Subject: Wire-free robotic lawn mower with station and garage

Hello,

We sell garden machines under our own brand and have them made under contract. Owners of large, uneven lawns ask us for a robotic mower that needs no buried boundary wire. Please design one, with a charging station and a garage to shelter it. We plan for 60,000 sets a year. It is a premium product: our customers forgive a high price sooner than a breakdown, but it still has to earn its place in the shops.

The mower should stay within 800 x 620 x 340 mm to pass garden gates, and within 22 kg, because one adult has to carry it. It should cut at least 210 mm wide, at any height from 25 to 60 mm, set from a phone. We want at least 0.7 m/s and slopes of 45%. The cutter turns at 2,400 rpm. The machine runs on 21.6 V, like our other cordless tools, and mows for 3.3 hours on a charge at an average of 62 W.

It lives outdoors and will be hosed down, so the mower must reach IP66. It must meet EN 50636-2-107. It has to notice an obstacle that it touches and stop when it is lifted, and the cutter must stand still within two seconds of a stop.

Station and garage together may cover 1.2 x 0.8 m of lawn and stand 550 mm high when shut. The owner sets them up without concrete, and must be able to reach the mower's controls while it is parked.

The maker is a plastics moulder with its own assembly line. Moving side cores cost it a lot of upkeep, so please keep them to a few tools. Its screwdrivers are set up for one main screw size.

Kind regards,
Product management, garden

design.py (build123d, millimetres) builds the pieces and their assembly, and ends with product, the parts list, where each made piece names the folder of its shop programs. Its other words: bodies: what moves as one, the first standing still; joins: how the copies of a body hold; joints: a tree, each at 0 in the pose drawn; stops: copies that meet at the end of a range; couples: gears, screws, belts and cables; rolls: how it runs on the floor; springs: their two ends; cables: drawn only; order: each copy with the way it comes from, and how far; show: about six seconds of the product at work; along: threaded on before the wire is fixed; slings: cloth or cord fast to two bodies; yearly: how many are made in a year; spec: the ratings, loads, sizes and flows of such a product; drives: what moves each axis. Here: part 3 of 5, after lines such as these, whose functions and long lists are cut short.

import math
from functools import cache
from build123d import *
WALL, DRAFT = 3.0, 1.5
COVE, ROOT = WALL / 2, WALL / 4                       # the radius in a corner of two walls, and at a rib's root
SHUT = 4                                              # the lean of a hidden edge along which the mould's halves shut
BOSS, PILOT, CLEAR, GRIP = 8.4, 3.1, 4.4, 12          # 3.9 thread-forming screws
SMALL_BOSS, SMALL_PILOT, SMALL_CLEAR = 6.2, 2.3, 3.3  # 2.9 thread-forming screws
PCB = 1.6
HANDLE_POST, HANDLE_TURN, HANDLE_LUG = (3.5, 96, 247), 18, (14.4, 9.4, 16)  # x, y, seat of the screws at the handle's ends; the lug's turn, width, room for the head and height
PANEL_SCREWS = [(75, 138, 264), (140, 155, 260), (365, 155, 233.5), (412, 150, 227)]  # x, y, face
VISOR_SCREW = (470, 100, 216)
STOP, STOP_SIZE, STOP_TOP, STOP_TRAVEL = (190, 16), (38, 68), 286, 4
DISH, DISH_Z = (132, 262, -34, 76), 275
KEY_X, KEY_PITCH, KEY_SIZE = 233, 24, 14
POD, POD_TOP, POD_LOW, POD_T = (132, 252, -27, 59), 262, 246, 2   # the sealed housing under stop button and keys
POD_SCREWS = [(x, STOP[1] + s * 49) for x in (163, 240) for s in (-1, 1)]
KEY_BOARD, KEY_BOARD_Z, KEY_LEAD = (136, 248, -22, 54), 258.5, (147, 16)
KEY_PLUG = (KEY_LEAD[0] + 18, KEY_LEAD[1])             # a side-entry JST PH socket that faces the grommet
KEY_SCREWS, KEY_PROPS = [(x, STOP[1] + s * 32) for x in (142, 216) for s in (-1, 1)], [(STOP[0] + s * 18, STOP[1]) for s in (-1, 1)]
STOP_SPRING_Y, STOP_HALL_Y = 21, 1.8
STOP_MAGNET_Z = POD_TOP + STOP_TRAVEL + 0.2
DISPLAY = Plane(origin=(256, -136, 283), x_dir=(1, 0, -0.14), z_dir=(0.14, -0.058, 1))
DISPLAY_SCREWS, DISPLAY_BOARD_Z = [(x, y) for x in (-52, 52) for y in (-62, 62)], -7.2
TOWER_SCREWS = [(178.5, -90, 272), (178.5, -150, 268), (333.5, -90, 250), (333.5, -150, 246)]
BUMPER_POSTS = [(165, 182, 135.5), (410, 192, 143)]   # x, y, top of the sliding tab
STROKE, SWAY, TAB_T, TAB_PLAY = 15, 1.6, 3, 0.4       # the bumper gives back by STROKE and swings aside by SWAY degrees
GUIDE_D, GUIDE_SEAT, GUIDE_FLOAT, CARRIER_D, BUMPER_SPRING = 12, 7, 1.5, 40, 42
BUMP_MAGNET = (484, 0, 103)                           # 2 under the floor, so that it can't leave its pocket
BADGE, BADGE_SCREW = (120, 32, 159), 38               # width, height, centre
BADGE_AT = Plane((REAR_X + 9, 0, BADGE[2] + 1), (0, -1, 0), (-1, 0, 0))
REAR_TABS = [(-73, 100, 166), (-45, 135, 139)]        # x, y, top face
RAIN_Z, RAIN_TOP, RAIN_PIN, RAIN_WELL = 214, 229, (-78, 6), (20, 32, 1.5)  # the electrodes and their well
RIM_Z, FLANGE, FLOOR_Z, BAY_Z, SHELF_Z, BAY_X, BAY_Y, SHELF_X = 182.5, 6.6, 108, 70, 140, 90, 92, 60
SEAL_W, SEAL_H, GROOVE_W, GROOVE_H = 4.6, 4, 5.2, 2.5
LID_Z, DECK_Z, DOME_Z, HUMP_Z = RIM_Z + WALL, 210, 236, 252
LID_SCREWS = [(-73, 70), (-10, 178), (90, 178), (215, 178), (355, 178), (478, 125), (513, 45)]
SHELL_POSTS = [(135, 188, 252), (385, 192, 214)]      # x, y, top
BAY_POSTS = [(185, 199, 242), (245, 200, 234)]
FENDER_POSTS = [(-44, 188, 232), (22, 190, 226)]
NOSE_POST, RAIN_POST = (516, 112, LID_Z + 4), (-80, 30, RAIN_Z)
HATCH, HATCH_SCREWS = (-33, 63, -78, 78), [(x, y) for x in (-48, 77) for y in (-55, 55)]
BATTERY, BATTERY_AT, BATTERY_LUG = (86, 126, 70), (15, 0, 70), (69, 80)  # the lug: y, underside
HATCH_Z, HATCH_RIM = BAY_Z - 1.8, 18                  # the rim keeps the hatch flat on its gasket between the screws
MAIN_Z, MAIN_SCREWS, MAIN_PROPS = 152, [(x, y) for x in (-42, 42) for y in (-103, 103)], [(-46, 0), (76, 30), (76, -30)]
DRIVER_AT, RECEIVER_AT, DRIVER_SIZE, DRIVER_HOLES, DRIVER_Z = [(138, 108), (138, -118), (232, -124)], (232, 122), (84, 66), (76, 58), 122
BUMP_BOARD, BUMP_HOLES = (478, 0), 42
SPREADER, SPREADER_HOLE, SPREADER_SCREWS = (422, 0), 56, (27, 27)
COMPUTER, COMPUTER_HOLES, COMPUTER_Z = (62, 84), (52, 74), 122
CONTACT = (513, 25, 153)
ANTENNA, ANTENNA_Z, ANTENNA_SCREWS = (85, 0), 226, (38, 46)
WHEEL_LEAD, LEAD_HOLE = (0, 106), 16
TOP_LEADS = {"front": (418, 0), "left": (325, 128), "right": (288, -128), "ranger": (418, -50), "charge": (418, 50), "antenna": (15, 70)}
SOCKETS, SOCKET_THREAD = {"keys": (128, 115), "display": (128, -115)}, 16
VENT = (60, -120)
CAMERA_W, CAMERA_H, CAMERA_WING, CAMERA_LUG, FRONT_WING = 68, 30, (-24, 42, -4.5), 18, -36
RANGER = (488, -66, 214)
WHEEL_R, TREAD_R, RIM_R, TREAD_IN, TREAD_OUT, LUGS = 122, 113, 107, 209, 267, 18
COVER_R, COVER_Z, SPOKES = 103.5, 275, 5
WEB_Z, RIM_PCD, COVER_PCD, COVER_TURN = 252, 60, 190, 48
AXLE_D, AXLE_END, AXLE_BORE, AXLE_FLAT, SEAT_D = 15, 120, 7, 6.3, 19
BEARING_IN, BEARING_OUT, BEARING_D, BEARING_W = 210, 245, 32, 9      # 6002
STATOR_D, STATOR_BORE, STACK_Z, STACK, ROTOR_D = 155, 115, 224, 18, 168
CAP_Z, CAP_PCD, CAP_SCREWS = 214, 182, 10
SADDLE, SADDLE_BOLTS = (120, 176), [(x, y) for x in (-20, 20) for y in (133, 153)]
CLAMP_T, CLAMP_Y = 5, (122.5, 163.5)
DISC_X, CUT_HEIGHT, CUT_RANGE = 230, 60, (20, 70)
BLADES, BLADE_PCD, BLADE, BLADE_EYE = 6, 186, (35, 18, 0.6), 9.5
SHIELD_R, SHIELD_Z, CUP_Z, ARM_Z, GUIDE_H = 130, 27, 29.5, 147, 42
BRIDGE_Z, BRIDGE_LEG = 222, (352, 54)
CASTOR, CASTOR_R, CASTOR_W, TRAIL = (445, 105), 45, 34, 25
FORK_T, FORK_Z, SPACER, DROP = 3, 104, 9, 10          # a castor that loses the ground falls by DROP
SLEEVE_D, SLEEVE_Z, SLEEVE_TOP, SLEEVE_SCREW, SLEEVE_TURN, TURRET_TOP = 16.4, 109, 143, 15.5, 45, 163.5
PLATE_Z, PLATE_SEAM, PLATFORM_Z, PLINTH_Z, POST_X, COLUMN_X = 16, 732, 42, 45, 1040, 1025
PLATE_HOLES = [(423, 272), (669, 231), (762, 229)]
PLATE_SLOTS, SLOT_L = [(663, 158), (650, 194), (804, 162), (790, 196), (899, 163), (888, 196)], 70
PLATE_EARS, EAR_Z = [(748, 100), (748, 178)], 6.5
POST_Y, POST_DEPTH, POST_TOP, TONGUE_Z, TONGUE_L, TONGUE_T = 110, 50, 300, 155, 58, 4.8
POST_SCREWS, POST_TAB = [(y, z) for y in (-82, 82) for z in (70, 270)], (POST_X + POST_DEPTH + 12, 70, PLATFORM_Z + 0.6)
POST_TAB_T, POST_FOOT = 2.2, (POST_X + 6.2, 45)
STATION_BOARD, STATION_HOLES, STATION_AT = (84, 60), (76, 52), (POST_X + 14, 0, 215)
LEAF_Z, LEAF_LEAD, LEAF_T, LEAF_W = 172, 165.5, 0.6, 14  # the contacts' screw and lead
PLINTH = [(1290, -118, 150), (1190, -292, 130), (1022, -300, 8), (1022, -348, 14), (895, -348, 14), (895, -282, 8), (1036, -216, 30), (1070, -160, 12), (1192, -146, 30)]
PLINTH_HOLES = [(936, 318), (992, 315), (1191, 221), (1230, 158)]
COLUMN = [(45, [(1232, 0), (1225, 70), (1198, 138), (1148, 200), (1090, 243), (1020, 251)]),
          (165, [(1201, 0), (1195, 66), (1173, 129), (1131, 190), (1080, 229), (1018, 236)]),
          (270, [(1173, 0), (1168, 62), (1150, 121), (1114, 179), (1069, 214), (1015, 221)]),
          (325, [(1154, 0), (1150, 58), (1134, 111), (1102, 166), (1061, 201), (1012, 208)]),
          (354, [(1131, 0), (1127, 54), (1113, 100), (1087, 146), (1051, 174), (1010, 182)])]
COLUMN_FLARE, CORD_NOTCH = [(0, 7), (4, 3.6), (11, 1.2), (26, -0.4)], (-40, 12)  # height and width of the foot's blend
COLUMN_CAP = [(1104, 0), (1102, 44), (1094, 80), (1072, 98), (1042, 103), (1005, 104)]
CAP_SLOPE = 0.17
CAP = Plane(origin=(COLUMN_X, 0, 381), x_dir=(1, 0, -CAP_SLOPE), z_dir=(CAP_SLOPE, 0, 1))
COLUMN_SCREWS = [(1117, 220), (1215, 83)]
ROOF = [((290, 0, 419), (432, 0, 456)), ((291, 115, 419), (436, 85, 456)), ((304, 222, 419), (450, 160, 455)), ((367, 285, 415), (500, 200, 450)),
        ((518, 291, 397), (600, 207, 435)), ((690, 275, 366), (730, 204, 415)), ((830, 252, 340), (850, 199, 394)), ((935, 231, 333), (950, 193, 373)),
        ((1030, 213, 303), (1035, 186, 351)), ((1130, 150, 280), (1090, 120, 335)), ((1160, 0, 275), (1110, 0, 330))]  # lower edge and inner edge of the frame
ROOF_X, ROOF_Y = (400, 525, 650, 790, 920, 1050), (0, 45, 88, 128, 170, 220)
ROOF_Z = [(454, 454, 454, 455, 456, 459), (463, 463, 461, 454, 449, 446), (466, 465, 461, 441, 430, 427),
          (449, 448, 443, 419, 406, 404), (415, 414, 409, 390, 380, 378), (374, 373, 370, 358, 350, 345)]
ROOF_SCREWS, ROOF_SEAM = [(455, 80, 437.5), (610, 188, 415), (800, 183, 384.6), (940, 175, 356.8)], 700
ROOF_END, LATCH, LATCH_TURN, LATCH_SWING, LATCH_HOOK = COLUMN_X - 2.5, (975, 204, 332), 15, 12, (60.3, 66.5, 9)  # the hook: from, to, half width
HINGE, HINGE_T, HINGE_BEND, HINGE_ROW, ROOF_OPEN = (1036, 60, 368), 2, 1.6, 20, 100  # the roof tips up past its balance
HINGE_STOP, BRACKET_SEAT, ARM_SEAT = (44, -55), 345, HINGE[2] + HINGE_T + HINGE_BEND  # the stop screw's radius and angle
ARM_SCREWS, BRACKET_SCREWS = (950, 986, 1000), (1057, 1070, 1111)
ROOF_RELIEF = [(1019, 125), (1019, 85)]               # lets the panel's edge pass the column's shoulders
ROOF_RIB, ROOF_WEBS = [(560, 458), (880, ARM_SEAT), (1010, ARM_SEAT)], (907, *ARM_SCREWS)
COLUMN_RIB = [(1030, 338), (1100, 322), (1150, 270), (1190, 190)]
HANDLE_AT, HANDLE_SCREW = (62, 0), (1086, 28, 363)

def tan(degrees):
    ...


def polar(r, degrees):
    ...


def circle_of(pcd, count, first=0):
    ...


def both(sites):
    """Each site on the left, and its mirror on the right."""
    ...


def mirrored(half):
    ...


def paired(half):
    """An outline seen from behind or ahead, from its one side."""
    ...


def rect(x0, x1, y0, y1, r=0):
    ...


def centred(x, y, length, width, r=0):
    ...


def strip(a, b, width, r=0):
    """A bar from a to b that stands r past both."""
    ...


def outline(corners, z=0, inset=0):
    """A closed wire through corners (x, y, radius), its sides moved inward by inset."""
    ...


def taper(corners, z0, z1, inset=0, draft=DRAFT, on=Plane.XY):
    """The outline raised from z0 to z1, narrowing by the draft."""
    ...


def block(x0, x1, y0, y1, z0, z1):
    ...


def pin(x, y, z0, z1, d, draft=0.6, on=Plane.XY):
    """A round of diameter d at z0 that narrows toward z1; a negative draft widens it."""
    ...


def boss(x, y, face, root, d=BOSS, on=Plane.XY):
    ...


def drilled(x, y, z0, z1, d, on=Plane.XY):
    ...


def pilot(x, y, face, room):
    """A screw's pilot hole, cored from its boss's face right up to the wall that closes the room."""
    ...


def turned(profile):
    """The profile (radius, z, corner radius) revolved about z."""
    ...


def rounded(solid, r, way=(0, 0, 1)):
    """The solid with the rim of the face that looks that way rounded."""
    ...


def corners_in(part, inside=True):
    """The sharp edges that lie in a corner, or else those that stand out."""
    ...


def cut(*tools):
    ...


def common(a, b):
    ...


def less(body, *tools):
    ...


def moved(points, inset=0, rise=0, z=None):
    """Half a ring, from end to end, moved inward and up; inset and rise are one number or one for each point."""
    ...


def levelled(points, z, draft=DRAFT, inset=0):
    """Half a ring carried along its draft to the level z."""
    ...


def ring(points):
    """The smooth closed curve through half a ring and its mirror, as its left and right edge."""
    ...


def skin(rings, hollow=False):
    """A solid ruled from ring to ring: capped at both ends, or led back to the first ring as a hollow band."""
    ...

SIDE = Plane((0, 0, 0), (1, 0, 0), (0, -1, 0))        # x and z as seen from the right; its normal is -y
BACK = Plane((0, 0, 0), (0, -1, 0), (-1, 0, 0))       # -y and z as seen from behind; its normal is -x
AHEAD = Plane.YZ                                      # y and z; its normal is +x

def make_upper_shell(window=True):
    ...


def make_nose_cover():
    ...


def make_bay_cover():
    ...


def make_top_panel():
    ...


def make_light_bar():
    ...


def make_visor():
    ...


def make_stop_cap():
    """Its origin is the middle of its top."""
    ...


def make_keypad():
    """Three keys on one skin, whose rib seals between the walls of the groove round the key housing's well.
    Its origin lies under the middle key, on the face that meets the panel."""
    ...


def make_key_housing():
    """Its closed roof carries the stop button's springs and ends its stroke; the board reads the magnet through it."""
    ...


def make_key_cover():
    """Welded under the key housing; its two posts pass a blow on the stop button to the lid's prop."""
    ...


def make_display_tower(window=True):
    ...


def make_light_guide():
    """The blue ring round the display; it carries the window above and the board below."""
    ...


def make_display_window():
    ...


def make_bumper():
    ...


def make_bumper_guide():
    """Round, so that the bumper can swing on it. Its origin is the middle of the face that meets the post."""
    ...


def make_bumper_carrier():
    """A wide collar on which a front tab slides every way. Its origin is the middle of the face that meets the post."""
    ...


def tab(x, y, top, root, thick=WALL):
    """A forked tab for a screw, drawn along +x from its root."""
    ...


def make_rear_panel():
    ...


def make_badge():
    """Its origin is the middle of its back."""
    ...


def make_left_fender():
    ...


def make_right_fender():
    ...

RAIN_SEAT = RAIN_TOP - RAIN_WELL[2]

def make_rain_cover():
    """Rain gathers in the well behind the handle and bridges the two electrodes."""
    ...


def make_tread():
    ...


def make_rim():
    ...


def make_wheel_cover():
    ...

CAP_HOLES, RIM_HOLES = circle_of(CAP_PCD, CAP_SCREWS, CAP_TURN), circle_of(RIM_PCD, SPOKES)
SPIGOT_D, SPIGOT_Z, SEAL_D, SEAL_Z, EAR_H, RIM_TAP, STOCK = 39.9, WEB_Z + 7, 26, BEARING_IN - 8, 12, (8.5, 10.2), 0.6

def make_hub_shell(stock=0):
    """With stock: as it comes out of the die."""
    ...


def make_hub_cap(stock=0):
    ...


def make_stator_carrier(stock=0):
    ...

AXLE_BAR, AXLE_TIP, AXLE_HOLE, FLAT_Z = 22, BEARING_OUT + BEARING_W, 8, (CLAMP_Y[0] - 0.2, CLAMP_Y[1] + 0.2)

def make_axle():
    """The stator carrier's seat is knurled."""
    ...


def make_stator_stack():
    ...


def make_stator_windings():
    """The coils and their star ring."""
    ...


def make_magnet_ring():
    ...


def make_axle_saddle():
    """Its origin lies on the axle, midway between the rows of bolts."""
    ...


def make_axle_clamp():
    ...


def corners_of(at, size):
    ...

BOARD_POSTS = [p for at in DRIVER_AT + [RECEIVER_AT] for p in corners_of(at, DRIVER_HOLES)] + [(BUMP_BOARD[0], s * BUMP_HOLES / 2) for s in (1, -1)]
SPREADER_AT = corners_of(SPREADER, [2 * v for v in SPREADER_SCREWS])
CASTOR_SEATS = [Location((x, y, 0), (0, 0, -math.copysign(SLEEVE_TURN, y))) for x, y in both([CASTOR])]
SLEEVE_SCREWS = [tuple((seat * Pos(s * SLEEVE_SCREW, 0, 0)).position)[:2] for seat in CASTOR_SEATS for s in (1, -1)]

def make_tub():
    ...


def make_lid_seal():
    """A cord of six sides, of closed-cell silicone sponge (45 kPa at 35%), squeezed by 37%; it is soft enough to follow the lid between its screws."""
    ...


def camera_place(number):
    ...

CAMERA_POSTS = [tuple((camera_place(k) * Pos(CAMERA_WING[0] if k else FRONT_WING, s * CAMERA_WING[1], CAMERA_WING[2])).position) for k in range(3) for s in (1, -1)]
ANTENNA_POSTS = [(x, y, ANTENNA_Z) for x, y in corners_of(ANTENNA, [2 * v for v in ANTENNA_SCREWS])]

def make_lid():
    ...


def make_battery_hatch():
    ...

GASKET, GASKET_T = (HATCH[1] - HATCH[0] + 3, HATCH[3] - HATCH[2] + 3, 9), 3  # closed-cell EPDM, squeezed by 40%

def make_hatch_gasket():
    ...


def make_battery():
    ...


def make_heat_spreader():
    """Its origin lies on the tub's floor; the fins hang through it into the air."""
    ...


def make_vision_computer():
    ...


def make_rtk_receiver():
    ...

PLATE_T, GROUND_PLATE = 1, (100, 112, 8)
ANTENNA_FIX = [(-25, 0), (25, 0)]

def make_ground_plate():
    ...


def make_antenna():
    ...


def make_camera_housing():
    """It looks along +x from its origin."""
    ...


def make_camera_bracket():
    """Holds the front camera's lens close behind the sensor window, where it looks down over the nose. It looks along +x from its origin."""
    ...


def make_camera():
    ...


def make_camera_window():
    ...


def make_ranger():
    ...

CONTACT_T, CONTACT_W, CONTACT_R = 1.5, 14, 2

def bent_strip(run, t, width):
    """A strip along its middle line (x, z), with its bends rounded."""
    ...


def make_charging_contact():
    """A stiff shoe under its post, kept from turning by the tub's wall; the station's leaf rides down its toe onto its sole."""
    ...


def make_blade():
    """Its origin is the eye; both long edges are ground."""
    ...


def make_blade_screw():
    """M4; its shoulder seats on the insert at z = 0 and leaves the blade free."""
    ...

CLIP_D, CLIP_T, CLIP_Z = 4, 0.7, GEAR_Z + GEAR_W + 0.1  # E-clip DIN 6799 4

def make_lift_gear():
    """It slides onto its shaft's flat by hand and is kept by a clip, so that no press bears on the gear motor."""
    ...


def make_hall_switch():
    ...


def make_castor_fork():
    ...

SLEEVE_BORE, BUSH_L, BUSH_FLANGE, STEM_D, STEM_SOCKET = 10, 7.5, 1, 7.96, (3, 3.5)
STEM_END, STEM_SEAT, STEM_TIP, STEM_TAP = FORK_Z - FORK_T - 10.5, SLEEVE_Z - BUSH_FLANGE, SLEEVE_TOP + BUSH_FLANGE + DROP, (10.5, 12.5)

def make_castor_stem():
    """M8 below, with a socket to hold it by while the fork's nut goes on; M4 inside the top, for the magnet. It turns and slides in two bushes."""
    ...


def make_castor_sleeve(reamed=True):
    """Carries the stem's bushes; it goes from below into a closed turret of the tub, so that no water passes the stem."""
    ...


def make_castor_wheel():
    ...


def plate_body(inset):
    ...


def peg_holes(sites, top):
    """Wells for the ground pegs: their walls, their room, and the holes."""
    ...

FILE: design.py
@cache
def ground_plate():
    walls, holes = peg_holes(both(PLATE_HOLES), PLATE_Z)
    with BuildPart() as room:
        add(plate_body(WALL))
        cut(*[taper(rect(x - 0.8, x + 0.8, -310, 310), 0, PLATFORM_Z, draft=-0.6) for x in (350, 500, 580, 845, 945)], taper(rect(PLATE_SEAM - 2.8, PLATE_SEAM + 0.1, -310, 310), 0, PLATFORM_Z, draft=-0.6),
            *[taper(rect(*span, y - 0.8, y + 0.8), 0, PLATFORM_Z, draft=-0.6) for end, y in both([(1000, 215), (1190, 60)]) for span in ((280, PLATE_SEAM - 1), (PLATE_SEAM + 6, end))], *walls)
        cut(*[boss(x, y, EAR_Z, PLATE_Z, SMALL_BOSS + 1) for x, y in both(PLATE_EARS)], *[boss(POST_TAB[0], s * POST_TAB[1], PLATFORM_Z - 14, PLATFORM_Z) for s in (1, -1)])
    with BuildPart() as part:
        add(plate_body(0))
        cut(room.part)
        cut(*holes, *[taper(centred(x, y, SLOT_L, 6, 2.5), PLATE_Z - 4, PLATE_Z + 1, draft=0) for x, y in both(PLATE_SLOTS)])
    return part.part


def make_station_ramp():
    """The front half of the ground plate, with grip ridges where the wheels climb it."""
    with BuildPart() as part:
        add(common(ground_plate(), taper(rect(200, PLATE_SEAM - 0.1, -400, 400), -1, 60, draft=1)))
        for s in (1, -1):
            add([taper(centred(x, s * 208, 4, 92, 1.8), PLATE_Z - 1, PLATE_Z + 1.6, draft=15) for x in range(400, 541, 20)])
            loops = [less(taper(centred(384, s * 226, 2 * r + 70, 2 * r, r - 0.1), PLATE_Z - 1, PLATE_Z + 1.6, 0, 15), taper(centred(384, s * 226, 2 * r + 70, 2 * r, r - 0.1), PLATE_Z - 1, PLATE_Z + 2, 4, -15)) for r in (16, 32, 48)]
            add([common(loop, taper(rect(200, 384, -300, 300), 0, 20, draft=15)) for loop in loops])
            cut(taper(strip((594, s * 166), (626, s * 78), 8, 3), PLATE_Z - 4, PLATE_Z + 1, draft=0))
        for x, y in both(PLATE_EARS):
            add(taper(rect(PLATE_SEAM - 1.5, x + 8, y - 8, y + 8), 0, EAR_Z))
            cut(taper(rect(PLATE_SEAM + 1, x + 5.5, y - 5.5, y + 5.5), 0, EAR_Z - WALL), drilled(x, y, 0, EAR_Z, SMALL_CLEAR))
    return part.part

def make_station_base():
    with BuildPart() as part:
        add(common(ground_plate(), taper(rect(PLATE_SEAM + 0.8, 1300, -400, 400), -1, 60, draft=1)))
        add([boss(x, y, z, PLATFORM_Z - 1) for x, y, z in both([POST_TAB])] + [boss(x, y, POST_TAB[2], PLATFORM_Z - 1, 11) for x, y in both([POST_FOOT])])
        cut(*[drilled(x, y, PLATFORM_Z - WALL, PLATFORM_Z + 1, CLEAR) for x, y in both([POST_FOOT])])
        cut(*[pin(x, y, EAR_Z, PLATE_Z - 2, SMALL_PILOT) for x, y in both(PLATE_EARS)], *[pin(x, y, z, z - GRIP - 1, PILOT) for x, y, z in both([POST_TAB])])
    return part.part


POST_BACK = POST_X + POST_DEPTH
POST_FACE = paired([(POST_Y, PLATFORM_Z, 4), (POST_Y, POST_TOP, 28)])
PRONGS, TONGUE_DRAFT = [centred(y, TONGUE_Z - TONGUE_T / 2, width, TONGUE_T, 1.5) for y, width in ((0, 30), (-42, 14), (42, 14))], 0.6
STATION_POSTS = corners_of(STATION_AT[1:], STATION_HOLES)
LEAVES = both([(POST_X, CONTACT[1], LEAF_Z)])


def foot_pilots():
    return [pin(x, y, PLATFORM_Z + 14, PLATFORM_Z - 30, PILOT - 0.2, -0.5) for x, y in both([POST_FOOT])]


def make_station_tower(pilots=True):
    """Screwed down at its face, where the mower's push would lift it, and by two ribbed tabs behind."""
    with BuildPart() as part:
        add(taper(POST_FACE, -POST_BACK, -POST_X, 0, 1, BACK))
        fillet(part.edges().group_by(Axis.X)[0], 3)
        add([taper(prong, -POST_X, TONGUE_L - POST_X, 0, TONGUE_DRAFT, BACK) for prong in PRONGS])
        add([taper(centred(y + s * (LEAF_W / 2 + 1.2), z, 2, 12), -x, 2 - x, on=BACK) for x, y, z in LEAVES for s in (1, -1)])
        cut(rounded(taper([(y, z, max(r, WALL + 2 * COVE)) for y, z, r in POST_FACE], -POST_BACK, -POST_X - WALL, WALL, 1, BACK), COVE, (-1, 0, 0)))
        add([boss(y, z, -POST_X - 16, -POST_X - 2, on=BACK) for y, z in POST_SCREWS] + [boss(y, z, -x - 11.5, -x - 2, SMALL_BOSS, BACK) for x, y, z in LEAVES]
            + [boss(y, z, -STATION_AT[0], -POST_X - 2, SMALL_BOSS, BACK) for y, z in STATION_POSTS])
        add([taper(centred(y, PLATFORM_Z + 7.5, BOSS - 0.6, 10), -POST_X - 2, -x - 4, 0, 1, BACK) for x, y in both([POST_FOOT])])
        for x, y, z in both([POST_TAB]):
            add(tab(x, y, z + POST_TAB_T, POST_BACK - 1, POST_TAB_T))
            add([taper(centred(y + s * 6.7, z + 4, 3.2, 6), -POST_X - 2, -x - 5, 0, 0.55, BACK) for s in (1, -1)])
        cut(*[pin(y, z, -POST_X - 16, -POST_X - 4, PILOT, on=BACK) for y, z in POST_SCREWS], *[pin(y, z, -x, -x - 9.5, SMALL_PILOT, on=BACK) for x, y, z in LEAVES],
            *[drilled(y, LEAF_LEAD, -x - 4, -x + 1, 3.4, BACK) for x, y, _ in LEAVES], *[pin(y, z, -STATION_AT[0], 9.5 - STATION_AT[0], SMALL_PILOT, on=BACK) for y, z in STATION_POSTS])
        if pilots:
            cut(*foot_pilots())
    return part.part


INLET = (0, 90)


def make_station_back():
    face = paired([(POST_Y, PLATFORM_Z + 8, 4), (POST_Y, POST_TOP, 28)])
    with BuildPart() as part:
        add(taper(face, -POST_BACK - 0.2, -POST_BACK - 3, draft=0, on=BACK))
        add([pin(y, z, -POST_X - 16, -POST_BACK - 1, 14, -1.5, BACK) for y, z in POST_SCREWS])
        fillet(corners_in(part), COVE)
        cut(*[pin(y, z, -POST_X - 19, -POST_BACK - 4, 9, -1.5, BACK) for y, z in POST_SCREWS], *[drilled(y, z, -POST_X - 15, -POST_X - 20, CLEAR, BACK) for y, z in POST_SCREWS],
            drilled(*INLET, -POST_BACK + 1, -POST_BACK - 4, 12.4, BACK))
    return part.part


LEAF_RUN = [(-LEAF_T / 2, 5), (-LEAF_T / 2, -12), (-47, -6.2), (-57, -11)]


def make_station_contact():
    """A leaf screwed to the tower at its origin, free between the prongs. The docked mower presses its crown down by 4.5, so it may stand 4 higher or lower."""
    with BuildPart() as part:
        add(bent_strip(LEAF_RUN, LEAF_T, LEAF_W))
        cut(drilled(0, 0, -1, 1, SMALL_CLEAR, BACK))
    return part.part


# ---- Garage
def make_garage_plinth():
    plan, holes = mirrored(PLINTH), both(PLINTH_HOLES)
    with BuildPart() as part:
        add(taper(plan, 0, PLINTH_Z, 0, 5))
        fillet(part.edges().group_by(Axis.Z)[-1], 3)
        cut(taper(plan, 0, PLINTH_Z - WALL, WALL, 5))
        add([pin(x, y, 0, PLINTH_Z - 1, 22, -3) for x, y in holes])
        cut(*[pin(x, y, WALL, PLINTH_Z + 1, 16.6, -3) for x, y in holes], *[drilled(x, y, 0, WALL, 11) for x, y in holes], *[drilled(x, y, PLINTH_Z - 4, PLINTH_Z, CLEAR) for x, y in both(COLUMN_SCREWS)])
        cut(*[taper(rect(COLUMN_X - 9, COLUMN_X - 8, s * 210, s * 360), PLINTH_Z - 0.8, PLINTH_Z + 1, draft=-10) for s in (1, -1)])
    return part.part


def cap_top(x):
    return CAP.origin.Z - CAP_SLOPE * (x - COLUMN_X)


@cache
def column_body(inset):
    close = lambda half: half + [(930, half[-1][1] - 8), (880, half[-1][1] / 2), (870, 0)]
    rings = [moved([(x, y, z) for x, y in close(half)], inset, -inset * (0.8 if z > 350 else 0.3)) for z, half in COLUMN]
    for k in (1, 0):
        rings.insert(k + 1, [tuple((Vector(a) + Vector(b)) / 2) for a, b in zip(rings[k], rings[k + 1])])
    cap = [(x, y, cap_top(x) - inset) for x, y in close(COLUMN_CAP)]
    body = Solid.make_loft([Wire(ring(r)) for r in rings]).fuse(skin([rings[-1], cap]))
    lean = lambda up: [tuple(Vector(a) + (Vector(b) - Vector(a)) * up / (b[2] - a[2])) for a, b in zip(*rings[:2])]
    return body.fuse(skin([moved(lean(up), -wider) for up, wider in COLUMN_FLARE]))


def latch_place(side):
    return Location((LATCH[0], side * LATCH[1], LATCH[2]), (0, 0, -side * LATCH_TURN))


def latch_ribs(side):
    """The keeper, behind which a latch's hook lies, and the rib that ends its swing."""
    (near, far, half), (_, y, z), turn = LATCH_HOOK, LATCH, math.radians(LATCH_TURN + LATCH_SWING)
    end = y - far * math.sin(turn) - half * math.cos(turn) - 0.05
    return [latch_place(side) * taper(rect(near - 4.6, near - 0.4, side * 2.25, side * 30), -13, 38, draft=-0.6),
            taper(rect(COLUMN_X + 2, COLUMN_X + 20, side * end, side * (end - 2.2)), z - 10, 380, draft=-0.6)]


def make_garage_column():
    seats, (notch_y, notch) = both([(x, HINGE[1]) for x in BRACKET_SCREWS]), CORD_NOTCH
    with BuildPart() as room:
        add(column_body(WALL))
        cut(*[boss(x, y, BRACKET_SEAT, 390) for x, y in seats], *[boss(x, y, z - WALL, 390, 12) for x, y, z in both([HANDLE_SCREW])],
            *[boss(x, y, PLINTH_Z - 2, 120, BOSS - 1.2) for x, y in both(COLUMN_SCREWS)],
            *[deep_rib(s * HINGE[1] + d, COLUMN_RIB, 110) for s in (1, -1) for d in (-27, 27)], *[taper(centred(x, y, 2, 54), BRACKET_SEAT + 0.5, 390, draft=-0.5) for x, y in seats],
            *latch_ribs(1), *latch_ribs(-1))
    with BuildPart() as part:
        add(column_body(0))
        cut(room.part)
        cut(taper(rect(800, COLUMN_X - 3.3, -300, 300), 0, 420, draft=-0.6), taper(centred(1230, notch_y, 50, notch), PLINTH_Z + notch, PLINTH_Z - 1, draft=-DRAFT))
        cut(*[pilot(x, y, BRACKET_SEAT, column_body(WALL - 0.4)) for x, y in seats], *[pilot(x, y, PLINTH_Z, column_body(WALL - 0.9)) for x, y in both(COLUMN_SCREWS)],
            *[boss(x, y, z, 390, 7) for x, y, z in both([HANDLE_SCREW])])
        cut(*[drilled(x, y, z - WALL, z, SMALL_CLEAR) for x, y, z in both([HANDLE_SCREW])])
    return part.part


def make_garage_handle():
    with BuildPart() as part:
        add(taper(centred(*HANDLE_AT, 24, 156, 11), 0, 4, draft=12, on=CAP))
        fillet(part.faces().sort_by(Axis((0, 0, 0), CAP.z_dir))[-1].edges(), 2)
        cut(taper(centred(*HANDLE_AT, 24, 156, 11), 0, 1.5, 6, 25, CAP))
        add([boss(x, y, z, z + 10.2, SMALL_BOSS) for x, y, z in both([HANDLE_SCREW])])
        cut(*[pin(x, y, z, z + 9, SMALL_PILOT) for x, y, z in both([HANDLE_SCREW])])
    return part.part


LATCH_PIVOT, WAVE_GAP = 7.8, 1
EAVE, RIDGE = [r[0] for r in ROOF], [r[1] for r in ROOF]


def roof_opening(inset):
    return skin([levelled(moved(RIDGE, inset), z, 0.6) for z in (300, 490)])


def make_roof_frame():
    brow, depth, lug = moved(EAVE, 1.5, 12), 20, 25
    groove = skin([moved(EAVE, -2, -1), moved(brow, -2, 2), moved(RIDGE, -0.2, 2), moved(RIDGE, -0.2, -0.7), moved(brow, 0.7, -0.5), moved(EAVE, 0.7, -1)], hollow=True)
    inside = skin([moved(brow, 1.5, z=250), moved(brow, 1.5, -1.2), moved(RIDGE, 0, -1.8), moved(RIDGE, z=500)])
    hem = skin([moved(RIDGE, 0, -depth), moved(RIDGE, 4, -depth), moved(RIDGE, 4, -lug - 1), moved(RIDGE, 0, -lug - 1)], hollow=True)
    tabs = [((x, s * y), (x + 45 * way[0], s * (y + 45 * way[1])), z) for (x, y, z), way in zip(ROOF_SCREWS, ((-1, 0), (0, 1), (0, 1), (0, 1))) for s in (1, -1)]
    with BuildPart() as part:
        add(skin([EAVE, brow, RIDGE, moved(RIDGE, 2.4), moved(RIDGE, 2.4 + lug * tan(1), -lug), moved(RIDGE, 0.4 + lug * tan(1), -lug), moved(RIDGE, -0.5, -4), moved(brow, 3.3, -2.5), moved(EAVE, 3.3)], hollow=True))
        cut(block(ROOF_END, 1300, -300, 300, 200, 420), common(groove, block(ROOF_SEAM, ROOF_SEAM + 1.2, -300, 300, 300, 460)))
        # the inner skirt reaches down in a lug behind each screw tab
        cut(hem.cut(*[taper(strip(screw, root, 12), z - WALL, z + 5, draft=-45) for screw, root, z in tabs]))
        add([common(taper(strip(screw, root, 10, 4.6), z - WALL, z, draft=SHUT), roof_opening(1.3)) for screw, root, z in tabs])
        lx, ly, lz = LATCH
        pivots = [boss(lx, s * ly, lz - WALL, 380, LATCH_PIVOT) for s in (1, -1)] + [taper(centred(lx, s * ly, *size), lz + WAVE_GAP, 380, draft=-0.6) for s in (1, -1) for size in ((16, 1.8), (1.8, 16))]
        add([common(solid, inside) for solid in pivots])
        cut(*[drilled(x, y, z - 4, z + 1, CLEAR) for x, y, z in both(ROOF_SCREWS)], *[pilot(lx, s * ly, lz - WALL, inside.translate((0, 0, -1))) for s in (1, -1)])
    return part.part


@cache
def under_roof(drop):
    across = [-y for y in ROOF_Y[:0:-1]] + list(ROOF_Y)
    ribs = [Wire([Edge.make_spline([(x, y, z - drop) for y, z in zip(across, row[:0:-1] + row)], parameters=across)]) for x, row in zip(ROOF_X, ROOF_Z)]
    return Solid.extrude(Shell.make_loft(ribs).face(), (0, 0, -170)).fix()


def deep_rib(y, edge, high):
    """A rib that stands that high on its lower edge (x, z)."""
    top = 0.9 + high * tan(0.5)
    return Solid.make_loft([AHEAD * outline([(y - 0.9, z), (y + 0.9, z), (y + top, z + high), (y - top, z + high)], x) for x, z in edge], ruled=True)


def make_roof_panel():
    ay = HINGE[1]
    ribs = [deep_rib(s * ay + d, ROOF_RIB, 85) for s in (1, -1) for d in (-11, 11)]
    ribs += [taper(centred(x, s * ay, 1.6, 22), ARM_SEAT + 1.5, 430, draft=-0.5) for x in ROOF_WEBS for s in (1, -1)]
    screws = both(ROOF_SCREWS + [(x, ay, ARM_SEAT) for x in ARM_SCREWS])
    with BuildPart() as room:
        add(under_roof(3.2))
        cut(*[boss(x, y, z, 480) for x, y, z in screws], *ribs)
    with BuildPart() as part:
        add(common(roof_opening(3.4), under_roof(0)))
        cut(room.part)
        cut(taper(mirrored([(1300, 300), (ROOF_END + 0.5, 300), (ROOF_END + 0.5, 170), *ROOF_RELIEF, (ROOF_END + 0.5, 30)]), 330, 420, draft=-0.6))
        cut(*[pilot(x, y, z, under_roof(2.8)) for x, y, z in screws])
    return part.part


def make_roof_latch():
    """A lever under the roof, whose hook lies behind a rib of the column against the wind; a wave washer keeps it where it is set. Its origin is the top of its hub."""
    near, far, half = LATCH_HOOK
    lever = [(-4, -20), (-4, -42), (-12, -42), (-34, -36, 6), (-52, -41, 3), (-62, -37), (-57, -27, 6), (-20, -20)]
    hollow = [(-10.6, -45), (-11, -22.8), (-20, -22.8), (-55, -29.4), (-58.6, -36.5), (-59, -45)]
    blade = [(7, 0), (near + 2, 0), (near + 2, -12), (near - 6, -12), (16, -16, 4), (13, -42), (7, -42)]
    with BuildPart() as part:
        add([pin(0, 0, 0, -42, 18, -1.5), taper(rect(near, far, -half, half), -12, 0, draft=0.6)])
        add([common(taper(side, -9, 9, draft=0, on=SIDE), taper(rect(-70, 70, -wide, wide), -43, 1, draft=0.8)) for side, wide in ((lever, 7), (blade, 2.6))])
        pocket = common(taper(hollow, -9, 9, draft=0, on=SIDE), taper(rect(-70, 0, -4.6, 4.6), -45, -20, draft=1)).solid()
        cut(rounded(pin(0, 0, -42, -WALL, 15.4, 1.5), 0.6), pocket.fillet(1.2, pocket.edges().filter_by_position(Axis.Z, -44, 0)), drilled(0, 0, -4, 0, LATCH_PIVOT + 0.4))
        cut(taper(rect(near + 2.1, far - 2, 2 - half, half - 2), -12, -3, draft=1))
    return part.part


# The roof's hinges. Each leaf lies flat about the pin, and its outline begins with the edge from which its flange is bent up.
def beside_stop(turned_by, r, aside):
    """A place r from the pin, that far aside from the stop screw's radius when the roof has turned."""
    angle = HINGE_STOP[1] - turned_by
    return tuple(a + b for a, b in zip(polar(r, angle), polar(aside, angle + 90)))


HINGE_PIN, STOP_HEAD, HINGE_GAP, HINGE_FLANGE, BRACKET_EDGE = 6, 10, 1.6, HINGE_ROW + 8, BRACKET_SEAT - ARM_SEAT
ARM_OFF, KNUCKLE = HINGE_T + HINGE_GAP, [(6.5, 6.5, 6), (-6.5, 6.5, 6)]
ARM_WEB = [(-133, 0), (-28, 0), (-28, -4), (-19, -4, 2), (-19, -19, 9), (-6.5, -19, 3), *KNUCKLE[::-1], (11.5, -28.5, 3), (34, -28.5, 4), (34, -46, 7), (-22, -46, 20), (-133, -10, 3)]
BRACKET_WEB = [(14, BRACKET_EDGE), (84, BRACKET_EDGE), (84, -38, 3), (*beside_stop(0, 53, STOP_HEAD / 2), 2), (*beside_stop(0, 37, STOP_HEAD / 2), 1),
               *[(*beside_stop(a, 38, 0), 25) for a in (30, 70)], (*beside_stop(ROOF_OPEN, 37, -STOP_HEAD / 2), 1), (*beside_stop(ROOF_OPEN, 53, -STOP_HEAD / 2), 2),
               (-50, -5, 4), (-6.5, -5, 2), *KNUCKLE[::-1], (10, BRACKET_EDGE - 3, 1.5), (14, BRACKET_EDGE - 3, 1.5)]
HINGE_LEAVES = {"arm": (ARM_WEB, ARM_OFF, ARM_SCREWS, [(0, 0), polar(*HINGE_STOP)]), "bracket": (BRACKET_WEB, 0, BRACKET_SCREWS, [(0, 0)])}  # outline, offset, screws, pin holes


def hinge_leaf(name):
    web, off, screws, holes = HINGE_LEAVES[name]
    (x0, y), (x1, _), t, r = *web[:2], HINGE_T, HINGE_BEND
    with BuildPart() as part:
        add(taper(web, 0, t, draft=0))
        with BuildSketch(AHEAD.offset(x0)):
            with BuildLine():
                FilletPolyline((y - 1, t / 2), (y + r + t / 2, t / 2), (y + r + t / 2, HINGE_FLANGE - off), radius=r + t / 2)
            trace(line_width=t)
        extrude(amount=x1 - x0)
        cut(*[drilled(*at, 0, t, HINGE_PIN + 0.1) for at in holes], *[drilled(x - HINGE[0], HINGE_ROW - off, -y - r - t, -y - r, CLEAR, SIDE) for x in screws])
    return part.part


def make_hinge_arm():
    """Its goose neck passes round the column's edge as the roof opens."""
    return hinge_leaf("arm")


def make_hinge_bracket():
    """Its two horns meet the arm's stop screw, with the roof shut and open."""
    return hinge_leaf("bracket")


# ---- Circuit boards, bare
MAIN_OUTLINE = mirrored([(-52, -109, 3), (-14, -109, 2), (-14, -92, 3), (14, -92, 3), (14, -109, 2), (50, -109, 3), (82, -77, 3)])
DRIVER_X, DRIVER_Y = (v / 2 for v in DRIVER_SIZE)
DRIVER_OUTLINE = rect(-DRIVER_X, DRIVER_X, -DRIVER_Y, DRIVER_Y, 3)
DRIVER_OUTLINE[3:3] = [(16, DRIVER_Y, 2), (16, DRIVER_Y + 14, 2), (-26, DRIVER_Y + 14, 2), (-26, DRIVER_Y, 2)]  # a tongue for the brake relay
BOARDS = {
    "main": (MAIN_OUTLINE, MAIN_SCREWS + MAIN_PROPS),
    "driver": (DRIVER_OUTLINE, corners_of((0, 0), DRIVER_HOLES)),
    "bumper": (centred(0, 0, 30, BUMP_HOLES + 9, 3), [(0, s * BUMP_HOLES / 2) for s in (1, -1)]),
    "key": (rect(KEY_BOARD[0] - STOP[0], KEY_BOARD[1] - STOP[0], KEY_BOARD[2] - STOP[1], KEY_BOARD[3] - STOP[1], 3), [(x - STOP[0], y - STOP[1]) for x, y in KEY_SCREWS]),
    "display": (centred(0, 0, 114, 134, 3), DISPLAY_SCREWS),
    "station": (centred(0, 0, *STATION_BOARD, 3), corners_of((0, 0), STATION_HOLES))}
PLUGS = {
    # battery and pack sensor lie on the underside with the fuse, over the hatch
    "main": {"battery": (52, 70), "pack sensor": (16, 71), "charger": (72, 0), "left power": (52, 88), "right power": (52, -84), "cutter power": (70, -50), "display": (-12, 82), "lift": (4, -44),
             "left bus": (4, 82), "receiver": (4, 66), "computer": (4, 50), "keys": (4, 30), "rain": (4, 12), "bumper": (4, -6), "home": (4, -23), "cutter bus": (4, -66), "right bus": (4, -82),
             "left drop": (-34, -72), "right drop": (-34, -86)},
    "driver": {"power": (-35, 6), "bus": (-35, -14), "phases": (0, 26), "halls": (35, -14)},
    "bumper": {"main": (11, 12)}, "key": {"main": (KEY_PLUG[0] - STOP[0], KEY_PLUG[1] - STOP[1])}, "display": {"main": (-44, 20)}, "station": {"supply": (-32, 10), "contacts": (32, 10)}}


def board(name):
    corners, holes = BOARDS[name]
    with BuildPart() as part:
        add(taper(corners, 0, PCB, draft=0))
        cut(*[drilled(x, y, 0, PCB, 3.2) for x, y in holes])
    return part.part


def make_main_board():
    return board("main")


def make_motor_board():
    return board("driver")


def make_bumper_board():
    return board("bumper")


def make_key_board():
    return board("key")


def make_display_board():
    return board("display")


def make_station_board():
    return board("station")


# ---- Standard parts
def standard(profile, *tools):
    with BuildPart() as part:
        add(turned(profile))
        if tools:
            cut(*tools)
    return part.part


def hexagon(flats, z0, z1):
    return taper(circle_of(flats / math.cos(math.pi / 6), 6), z0, z1, draft=0)


def make_tapping_screw(d, length):
    head, high = 1.9 * d, 0.83 * d
    return standard([(0, -length), (0.1 * d, -length), (d / 2, 0.8 * d - length), (d / 2, 0), (head / 2, 0), (head / 2, 0.58 * high), (0.33 * head, high), (0, high)], hexagon(0.62 * d, 0.4 * high, high))


def make_button_screw(d, length):
    head, high = 1.9 * d, 0.55 * d
    return standard([(0, -length), (0.38 * d, -length), (d / 2, 0.12 * d - length), (d / 2, 0), (head / 2, 0), (head / 2, 0.15 * high), (0.45 * head, 0.4 * high), (0.3 * head, 0.83 * high), (0.21 * head, high), (0, high)],
                    hexagon(0.6 * d, 0.4 * high, high))


def make_cap_screw(d, length):
    head = {4: 7, 5: 8.5, 6: 10, 8: 13}[d]
    return standard([(0, -length), (0.4 * d, -length), (d / 2, 0.1 * d - length), (d / 2, 0), (head / 2, 0), (head / 2, 0.9 * d), (0.45 * head, d), (0, d)], hexagon(0.77 * d, 0.45 * d, d))


def make_lock_nut(d):
    flats, steel, high = {6: (10, 5.2, 7), 8: (13, 6.8, 9.2)}[d]
    with BuildPart() as part:
        add([hexagon(flats, 0, steel), turned([(0, steel), (0.47 * flats, steel), (0.4 * flats, high), (0, high)])])
        cut(drilled(0, 0, 0, high, d))
    return part.part


def make_panel_nut(d=12, flats=18, high=6):
    with BuildPart() as part:
        add(hexagon(flats, 0, high))
        cut(drilled(0, 0, 0, high, d))
    return part.part


def make_sleeve(bore, outside, length):
    return standard([(bore / 2, 0), (outside / 2, 0), (outside / 2, length), (bore / 2, length)])


def make_insert(d, length):
    return standard([(d / 2, 0), (d / 2 + 0.5, 0), (d / 2 + 0.5, -length), (d / 2, -length)])


def make_round(d, length):
    return standard([(0, 0), (d / 2, 0), (d / 2, length), (0, length)])


def make_bearing(bore, race, outside, width):
    """Its inner and its outer ring."""
    return make_sleeve(bore, race, width), make_sleeve(race + 0.1, outside, width)


def make_shaft_seal():
    return standard([(7.5, 1), (8, 0), (13, 0), (13, 7), (11.8, 7), (11.8, 1.5), (9.2, 1.5), (9.2, 5), (7.5, 5)])


def make_o_ring(bore, cord):
    with BuildPart() as part:
        Torus(bore / 2 + cord / 2, cord / 2)
    return part.part


# Where the leads pass a grommet: x, y, diameter
ONE_LEAD, CHARGE_LEADS, AERIAL_LEADS, WHEEL_LEADS = [(0, 0, 3)], both([(0, 1.5, 2.6)]), [(1.2, 0, 2)] + both([(-1.2, 1, 1.2)]), [(-1.1, 0, 3.2), (1.6, 0, 2)]


def make_grommet(leads):
    """Moulded onto its leads, for a hole that passes their plugs; the wall is 3 thick, and its upper face is z = 0."""
    r = LEAD_HOLE / 2
    return standard([(0, 1.5), (r + 2, 1.5), (r + 2, 0), (r, 0), (r, -WALL), (r + 1.2, -WALL), (r, -WALL - 2), (0, -WALL - 2)], *[drilled(x, y, -6, 2, d) for x, y, d in leads])


SOCKET_FACE, PLUG_BEND, PLUG_ARM = 10, 17, 29


def make_panel_socket():
    """M12, fitted from inside the wall; its flange's seal lies on z = 0."""
    r = SOCKET_THREAD / 2
    return standard([(0, -9), (r, -9), (r, -3), (10, -3), (10, 0), (r, 0), (r, SOCKET_FACE), (6, SOCKET_FACE), (6, 1), (0, 1)])


def make_angled_plug():
    """M12; its ring seats on the socket's face at z = 0, and the lead leaves toward +x."""
    with BuildPart() as part:
        add(turned([(0, -8.5), (6, -8.5), (6, 0), (7.5, 0), (7.5, 8), (6.5, 8), (6.5, PLUG_BEND + 4), (4.5, PLUG_BEND + 6), (0, PLUG_BEND + 6)]))
        add(pin(0, PLUG_BEND, 0, PLUG_ARM, 10, 3, AHEAD))
    return part.part


TERMINAL_T, TERMINAL_L = 0.8, 17


def make_ring_terminal():
    """M4; the ring lies on z = 0 and the barrel points to +x."""
    with BuildPart() as part:
        add([drilled(0, 0, 0, TERMINAL_T, 8), block(0, 8, -1.7, 1.7, 0, TERMINAL_T), drilled(0, 2.3, 7.5, TERMINAL_L, 4.6, AHEAD)])
        cut(drilled(0, 0, 0, TERMINAL_T, 4.3))
    return part.part


def make_flanged_bush():
    """The flange's underside is z = 0."""
    return standard([(4, BUSH_FLANGE), (7.5, BUSH_FLANGE), (7.5, 0), (5, 0), (5, BUSH_FLANGE - BUSH_L + 0.8), (4.5, BUSH_FLANGE - BUSH_L), (4, BUSH_FLANGE - BUSH_L)])


def make_pot_magnet():
    return standard([(0, 5), (6, 5), (6, 0), (2, 0), (2, -7.5), (1.5, -8), (0, -8)])


def make_axle_plug():
    r = AXLE_BORE / 2
    return standard([(0, -2), (5, -2), (5, 0), (r, 0), (r, 7), (r - 0.3, 8), (0, 8)], *[drilled(x, y, -3, 9, d) for x, y, d in WHEEL_LEADS])


def make_axle_bush():
    """Lines the axle's cross hole, from the bore to its flange."""
    r, inner, seat = AXLE_HOLE / 2, AXLE_BORE / 2, SEAT_D / 2
    return standard([(inner, inner + 1), (r, inner + 1), (r, seat), (r + 0.6, seat), (r + 0.6, seat + 0.8), (inner, seat + 0.8)])


def make_plug(d, head, high, length):
    return standard([(0, high), (head / 2 - 0.5, high), (head / 2, high - 0.5), (head / 2, 0), (d / 2, 0), (d / 2, 0.5 - length), (d / 2 - 0.5, -length), (0, -length)])


def make_e_clip():
    """It opens toward +x."""
    return standard(rect(CLIP_D / 2, 4.5, 0, CLIP_T), block(0, 5, -1.67, 1.67, 0, CLIP_T))


def make_push_on_washer():
    return standard([(2.95, 1), (5.7, 0), (6, 0), (6, 0.3), (5.7, 0.3), (2.95, 1.3)])


def make_guide_rod():
    length = BRIDGE_Z + WALL - FLOOR_Z - WALL
    return standard([(0, 0), (3.5, 0), (4, 0.5), (4, length - 0.5), (3.5, length), (0, length)])


STOP_SPRING = dict(wire=0.6, outer=7, active_coils=8, free_length=27, fitted_length=STOP_TOP - 2.4 - POD_TOP)
RETURN_SPRING = dict(wire=1, outer=11, active_coils=9, free_length=50, fitted_length=BUMPER_SPRING)


def coil(spring):
    return make_sleeve(spring["outer"] - 2 * spring["wire"], spring["outer"], spring["fitted_length"])


def make_stop_spring():
    return coil(STOP_SPRING)


def make_bumper_spring():
    return coil(RETURN_SPRING)


# ---- Places
def down(x, y, z):
    return Pos(x, y, z)


def up(x, y, z):
    return Pos(x, y, z) * Rot(180, 0, 0)


HERE = Location()
WHEELS = [Location((0, 0, WHEEL_R), (-90 * s, 0, 0)) for s in (1, -1)]
AXLES = [w * Rot(0, 0, 90 * s) for w, s in zip(WHEELS, (1, -1))]
CUTTER = Pos(DISC_X, 0, CUT_HEIGHT)
CASTORS = [Pos(x, y, 0) for x, y in both([CASTOR])]
CASTOR_AXLES = [c * Location((-TRAIL, 0, CASTOR_R), (-90 * s, 0, 0)) for c, s in zip(CASTORS, (1, -1))]
BLADE_EYES = [CUTTER * Rot(0, 0, 360 * k / BLADES) * Pos(BLADE_PCD / 2, 0, 0) for k in range(BLADES)]
VIEWS = [camera_place(k) for k in range(3)]
GUIDES = [(x, y, z + TAB_PLAY) for x, y, z in both(BUMPER_POSTS)]
SPRING_SEATS = [(x + GUIDE_SEAT, y, z - TAB_PLAY - TAB_T / 2) for x, y, z in GUIDES[:2]]
HINGES = [Pos(HINGE[0], s * HINGE[1] + HINGE_ROW, HINGE[2]) * SIDE.location for s in (1, -1)]
TERMINALS = [up(x, y, z - CONTACT_T) * Rot(0, 0, -math.copysign(90, y)) for x, y, z in both([CONTACT])]
PLUGS_AT = [Pos(*at, DECK_Z - WALL + SOCKET_FACE) for at in SOCKETS.values()]
CHARGER = Pos(*STATION_AT) * AHEAD.location
FLOOR, CLAMP_Z, ARM = FLOOR_Z + WALL, WHEEL_R - AXLE_FLAT - CLAMP_T, CUT_HEIGHT + ARM_Z
SCREEN, KEYS_AT = DISPLAY.location, Pos(*STOP, KEY_BOARD_Z - PCB)

if __name__ == "__main__":
    screw, short, small, stub = make_tapping_screw(3.9, 13), make_tapping_screw(3.9, 9.5), make_tapping_screw(2.9, 9.5), make_tapping_screw(2.2, 6.5)
    m3, m4_short, m4_long, m5 = make_button_screw(3, 6), make_button_screw(4, 8), make_button_screw(4, 12), make_button_screw(5, 10)
    hub_inner, hub_outer = make_bearing(AXLE_D, 20.4, BEARING_D, BEARING_W)
    castor_inner, castor_outer = make_bearing(8, 12.5, 22, 7)
    lift_inner, lift_outer = make_bearing(6, 10.2, 19, 6)
    tread, rim, cover, shell, cap, carrier, axle = make_tread(), make_rim(), make_wheel_cover(), make_hub_shell(), make_hub_cap(), make_stator_carrier(), make_axle()
    stack, windings, magnets, saddle, clamp, seal = make_stator_stack(), make_stator_windings(), make_magnet_ring(), make_axle_saddle(), make_axle_clamp(), make_shaft_seal()
    fork, stem, roller, spacer, m8_nut = make_castor_fork(), make_castor_stem(), make_castor_wheel(), make_sleeve(8.2, 12, SPACER), make_lock_nut(8)
    housing, camera, glass, driver, grommet = make_camera_housing(), make_camera(), make_camera_window(), make_motor_board(), make_grommet(ONE_LEAD)
    sleeve, plain_bush, hall, large_washer, m6_washer, m6_nut = make_castor_sleeve(), make_flanged_bush(), make_hall_switch(), make_sleeve(4.3, 12, 1), make_sleeve(6.4, 12, 1.6), make_lock_nut(6)
    blade, blade_screw, gear, guide, contact, leaf, latch = make_blade(), make_blade_screw(), make_lift_gear(), make_bumper_guide(), make_charging_contact(), make_station_contact(), make_roof_latch()
    stop_spring, bumper_spring, bush, rod, magnet = make_stop_spring(), make_bumper_spring(), make_sleeve(8.04, 12, 8), make_guide_rod(), make_round(10, 3)
    panel_nut = make_panel_nut()
    assembly = Compound(children=[
        HERE * make_tub(),  # Chassis tub-1
        Pos(0, 0, RIM_Z - (GROOVE_H + SEAL_H) / 2) * make_lid_seal(),  # Lid seal-1
        HERE * make_lid(),  # Chassis lid-1
        *[down(x, y, LID_Z) * screw for x, y in both(LID_SCREWS)],  # Lid screw
        *[Pos(*TOP_LEADS[name], DECK_Z) * grommet for name in ("front", "left", "right", "ranger")],  # Grommet
        Pos(*TOP_LEADS["charge"], DECK_Z) * make_grommet(CHARGE_LEADS),  # Charge grommet-1
        Pos(*TOP_LEADS["antenna"], DECK_Z) * make_grommet(AERIAL_LEADS),  # Antenna grommet-1

        *[Pos(*at, DECK_Z - WALL) * make_panel_socket() for at in SOCKETS.values()],  # Lid socket
        *[Pos(*at, DECK_Z) * make_panel_nut(SOCKET_THREAD, 19, 3) for at in SOCKETS.values()],  # Socket nut
        *[place * make_angled_plug() for place in PLUGS_AT],  # Lid plug
        *[Location((WHEEL_LEAD[0], s * WHEEL_LEAD[1], SHELF_Z + WALL), (0, 0, 90 * s)) * make_grommet(WHEEL_LEADS) for s in (1, -1)],  # Wheel grommet
        Pos(*VENT, DECK_Z) * make_plug(12, 17, 5, 11),  # Vent-1
        up(*VENT, DECK_Z - WALL) * panel_nut,  # Vent nut-1
        HERE * make_battery_hatch(),  # Battery hatch-1
        Pos((HATCH[0] + HATCH[1]) / 2, 0, (HATCH_Z + BAY_Z - GASKET_T) / 2) * make_hatch_gasket(),  # Hatch gasket-1
        *[up(x, y, HATCH_Z - WALL) * screw for x, y in HATCH_SCREWS],  # Hatch screw
        Pos(*BATTERY_AT) * make_battery(),  # Battery-1
        *[down(BATTERY_AT[0], s * BATTERY_LUG[0], BATTERY_LUG[1] + WALL) * screw for s in (1, -1)],  # Battery screw
        Pos(0, 0, MAIN_Z) * make_main_board(),  # Main board-1
        *[Pos(*at, DRIVER_Z) * driver for at in DRIVER_AT],  # Motor board
        Pos(*RECEIVER_AT, DRIVER_Z) * make_rtk_receiver(),  # RTK receiver-1
        Pos(*BUMP_BOARD, DRIVER_Z) * make_bumper_board(),  # Bumper sensor board-1
        *[down(x, y, z + PCB) * small for x, y, z in [(*p, DRIVER_Z) for p in BOARD_POSTS] + [(*p, MAIN_Z) for p in MAIN_SCREWS + MAIN_PROPS]],  # Board screw
        Pos(*SPREADER, FLOOR) * make_heat_spreader(),  # Heat spreader-1
        Pos(*SPREADER, FLOOR + 0.75) * make_o_ring(61, 2),  # Spreader O-ring-1
        *[down(x, y, FLOOR + 3.5) * screw for x, y in SPREADER_AT],  # Spreader screw
        Pos(*SPREADER, COMPUTER_Z) * make_vision_computer(),  # Vision computer-1
        *[down(x, y, COMPUTER_Z + PCB) * small for x, y in corners_of(SPREADER, COMPUTER_HOLES)],  # Computer screw
        *[Pos(*at) * contact for at in both([CONTACT])],  # Charging contact
        *[place * make_ring_terminal() for place in TERMINALS],  # Ring terminal
        *[up(x, y, z - CONTACT_T - TERMINAL_T) * screw for x, y, z in both([CONTACT])],  # Contact screw
        VIEWS[0] * make_camera_bracket(),  # Camera bracket-1
        *[v * housing for v in VIEWS[1:]],  # Camera housing
        *[v * camera for v in VIEWS],  # Camera
        *[v * glass for v in VIEWS[1:]],  # Camera window
        *[v * Pos(-21, s * CAMERA_LUG, 0) * Rot(0, -90, 0) * small for v in VIEWS for s in (1, -1)],  # Camera screw
        Pos(*RANGER) * make_ranger(),  # Time-of-flight sensor-1
        *[down(x, y, z + WALL) * screw for x, y, z in CAMERA_POSTS + [RANGER]],  # Sensor screw
        Pos(*ANTENNA, ANTENNA_Z) * make_ground_plate(),  # Antenna ground plate-1
        Pos(*ANTENNA, ANTENNA_Z + PLATE_T) * make_antenna(),  # RTK antenna-1
        *[up(ANTENNA[0] + x, y, ANTENNA_Z) * m3 for x, y in ANTENNA_FIX],  # Antenna screw
        *[down(x, y, z + PLATE_T) * short for x, y, z in ANTENNA_POSTS],  # Ground plate screw

        HERE * make_upper_shell(),  # Upper shell-1
        HERE * make_nose_cover(),  # Nose cover-1
        HERE * make_bay_cover(),  # Bay cover-1
        HERE * make_left_fender(),  # Left fender-1
        HERE * make_right_fender(),  # Right fender-1
        HERE * make_rain_cover(),  # Rain sensor cover-1
        *[Pos(RAIN_PIN[0], s * RAIN_PIN[1], RAIN_SEAT) * make_plug(3, 6, 1.2, 10) for s in (1, -1)],  # Rain electrode
        *[up(x, y, z - WALL) * screw for x, y, z in both(FENDER_POSTS + [RAIN_POST])],  # Fender screw
        *[up(x, y, z - WALL) * screw for x, y, z in both(SHELL_POSTS + [NOSE_POST]) + BAY_POSTS],  # Shell screw
        *[down(x, y, z + WALL) * screw for x, y, z in both([HANDLE_POST])],  # Shell screw
        HERE * make_rear_panel(),  # Rear panel-1
        BADGE_AT.location * make_badge(),  # Badge plate-1
        *[BADGE_AT.location * up(s * BADGE_SCREW, 0, -9) * small for s in (1, -1)],  # Badge screw
        *[up(x, y, z - WALL) * screw for x, y, z in both(REAR_TABS)],  # Rear screw
        HERE * make_top_panel(),  # Top panel-1
        HERE * make_light_bar(),  # Light bar-1
        HERE * make_visor(),  # Front sensor window-1
        *[up(x, y, z - WALL) * screw for x, y, z in both([VISOR_SCREW] + PANEL_SCREWS)],  # Panel screw
        Pos(*STOP, STOP_TOP) * make_stop_cap(),  # Stop button-1
        Pos(*STOP, STOP_MAGNET_Z) * magnet,  # Stop magnet-1
        *[Pos(STOP[0], STOP[1] + s * STOP_SPRING_Y, POD_TOP) * stop_spring for s in (1, -1)],  # Stop spring
        Pos(KEY_X, STOP[1], DISH_Z - WALL) * make_keypad(),  # Keypad-1
        KEYS_AT * make_key_board(),  # Key board-1
        *[up(x, y, KEY_BOARD_Z - PCB) * small for x, y in KEY_SCREWS],  # Key board screw
        HERE * make_key_housing(),  # Key housing-1
        HERE * make_key_cover(),  # Key cover-1
        up(*KEY_LEAD, POD_LOW - POD_T) * grommet,  # Grommet
        *[up(x, y, POD_TOP - 2.5) * small for x, y in POD_SCREWS],  # Key housing screw
        HERE * make_display_tower(),  # Display tower-1
        SCREEN * make_light_guide(),  # Light guide-1
        SCREEN * make_display_window(),  # Display window-1
        SCREEN * Pos(0, 0, DISPLAY_BOARD_Z - PCB) * make_display_board(),  # Display board-1
        *[SCREEN * up(x, y, DISPLAY_BOARD_Z - PCB) * stub for x, y in DISPLAY_SCREWS],  # Display screw
        *[up(x, y, z - WALL) * screw for x, y, z in TOWER_SCREWS],  # Tower screw
        HERE * make_bumper(),  # Bumper-1
        Pos(*BUMP_MAGNET) * magnet,  # Bumper magnet-1
        *[Pos(*at) * guide for at in GUIDES[:2]],  # Bumper guide
        *[Pos(*at) * make_bumper_carrier() for at in GUIDES[2:]],  # Bumper carrier
        *[Pos(*at) * Rot(0, 90, 0) * bumper_spring for at in SPRING_SEATS],  # Bumper spring
        *[up(x, y, z - WALL) * screw for x, y, z in GUIDES],  # Guide screw

        *[a * axle for a in AXLES],  # Axle
        *[a * Pos(0, 0, AXLE_END) * make_axle_plug() for a in AXLES],  # Axle plug
        *[a * Location((0, 0, STACK_Z), (0, 90, 0)) * make_axle_bush() for a in AXLES],  # Axle bush
        *[w * carrier for w in WHEELS],  # Stator carrier
        *[w * stack for w in WHEELS],  # Hub motor stator
        *[w * windings for w in WHEELS],  # Hub motor windings
        *[w * magnets for w in WHEELS],  # Hub motor rotor
        *[w * shell for w in WHEELS],  # Hub shell
        *[w * cap for w in WHEELS],  # Hub cap
        *[w * Pos(0, 0, z) * hub_inner for w in WHEELS for z in (BEARING_IN, BEARING_OUT)],  # Hub bearing inner ring
        *[w * Pos(0, 0, z) * hub_outer for w in WHEELS for z in (BEARING_IN, BEARING_OUT)],  # Hub bearing outer ring
        *[w * Pos(0, 0, SEAL_Z) * seal for w in WHEELS],  # Shaft seal
        *[w * up(x, y, CAP_Z - 3.5) * m4_long for w in WHEELS for x, y in CAP_HOLES],  # Hub cap screw
        *[w * rim for w in WHEELS],  # Rim
        *[w * down(x, y, WEB_Z + WALL) * m5 for w in WHEELS for x, y in circle_of(RIM_PCD, SPOKES)],  # Rim screw
        *[w * tread for w in WHEELS],  # Tread
        *[w * cover for w in WHEELS],  # Wheel cover
        *[w * up(x, y, WEB_Z) * screw for w in WHEELS for x, y in circle_of(COVER_PCD, SPOKES, COVER_TURN)],  # Wheel cover screw
        *[Location((0, s * sum(CLAMP_Y) / 2, WHEEL_R), (0, 0, 90 - 90 * s)) * saddle for s in (1, -1)],  # Axle saddle
        *[Pos(0, s * sum(CLAMP_Y) / 2, CLAMP_Z) * clamp for s in (1, -1)],  # Axle clamp
        *[up(x, y, SHELF_Z) * make_insert(5, 8) for x, y in both(SADDLE_BOLTS)],  # Saddle insert
        *[up(x, y, CLAMP_Z) * make_cap_screw(5, 35) for x, y in both(SADDLE_BOLTS)],  # Saddle screw

        *[c * fork for c in CASTORS],  # Castor fork
        *[c * stem for c in CASTORS],  # Castor stem
        *[c * up(0, 0, FORK_Z - FORK_T) * m8_nut for c in CASTORS],  # Stem nut
        *[seat * sleeve for seat in CASTOR_SEATS],  # Castor sleeve
        *[c * place * plain_bush for c in CASTORS for place in (up(0, 0, SLEEVE_Z), down(0, 0, SLEEVE_TOP))],  # Swivel bush
        *[up(x, y, SLEEVE_Z) * screw for x, y in SLEEVE_SCREWS],  # Sleeve screw
        *[c * Pos(0, 0, STEM_TIP) * make_pot_magnet() for c in CASTORS],  # Stem magnet
        *[c * up(0, 0, TURRET_TOP) * hall for c in CASTORS],  # Wheel drop sensor
        *[a * roller for a in CASTOR_AXLES],  # Castor wheel
        *[a * Pos(0, 0, z) * castor_inner for a in CASTOR_AXLES for z in (SPACER / 2, -SPACER / 2 - 7)],  # Castor bearing inner ring
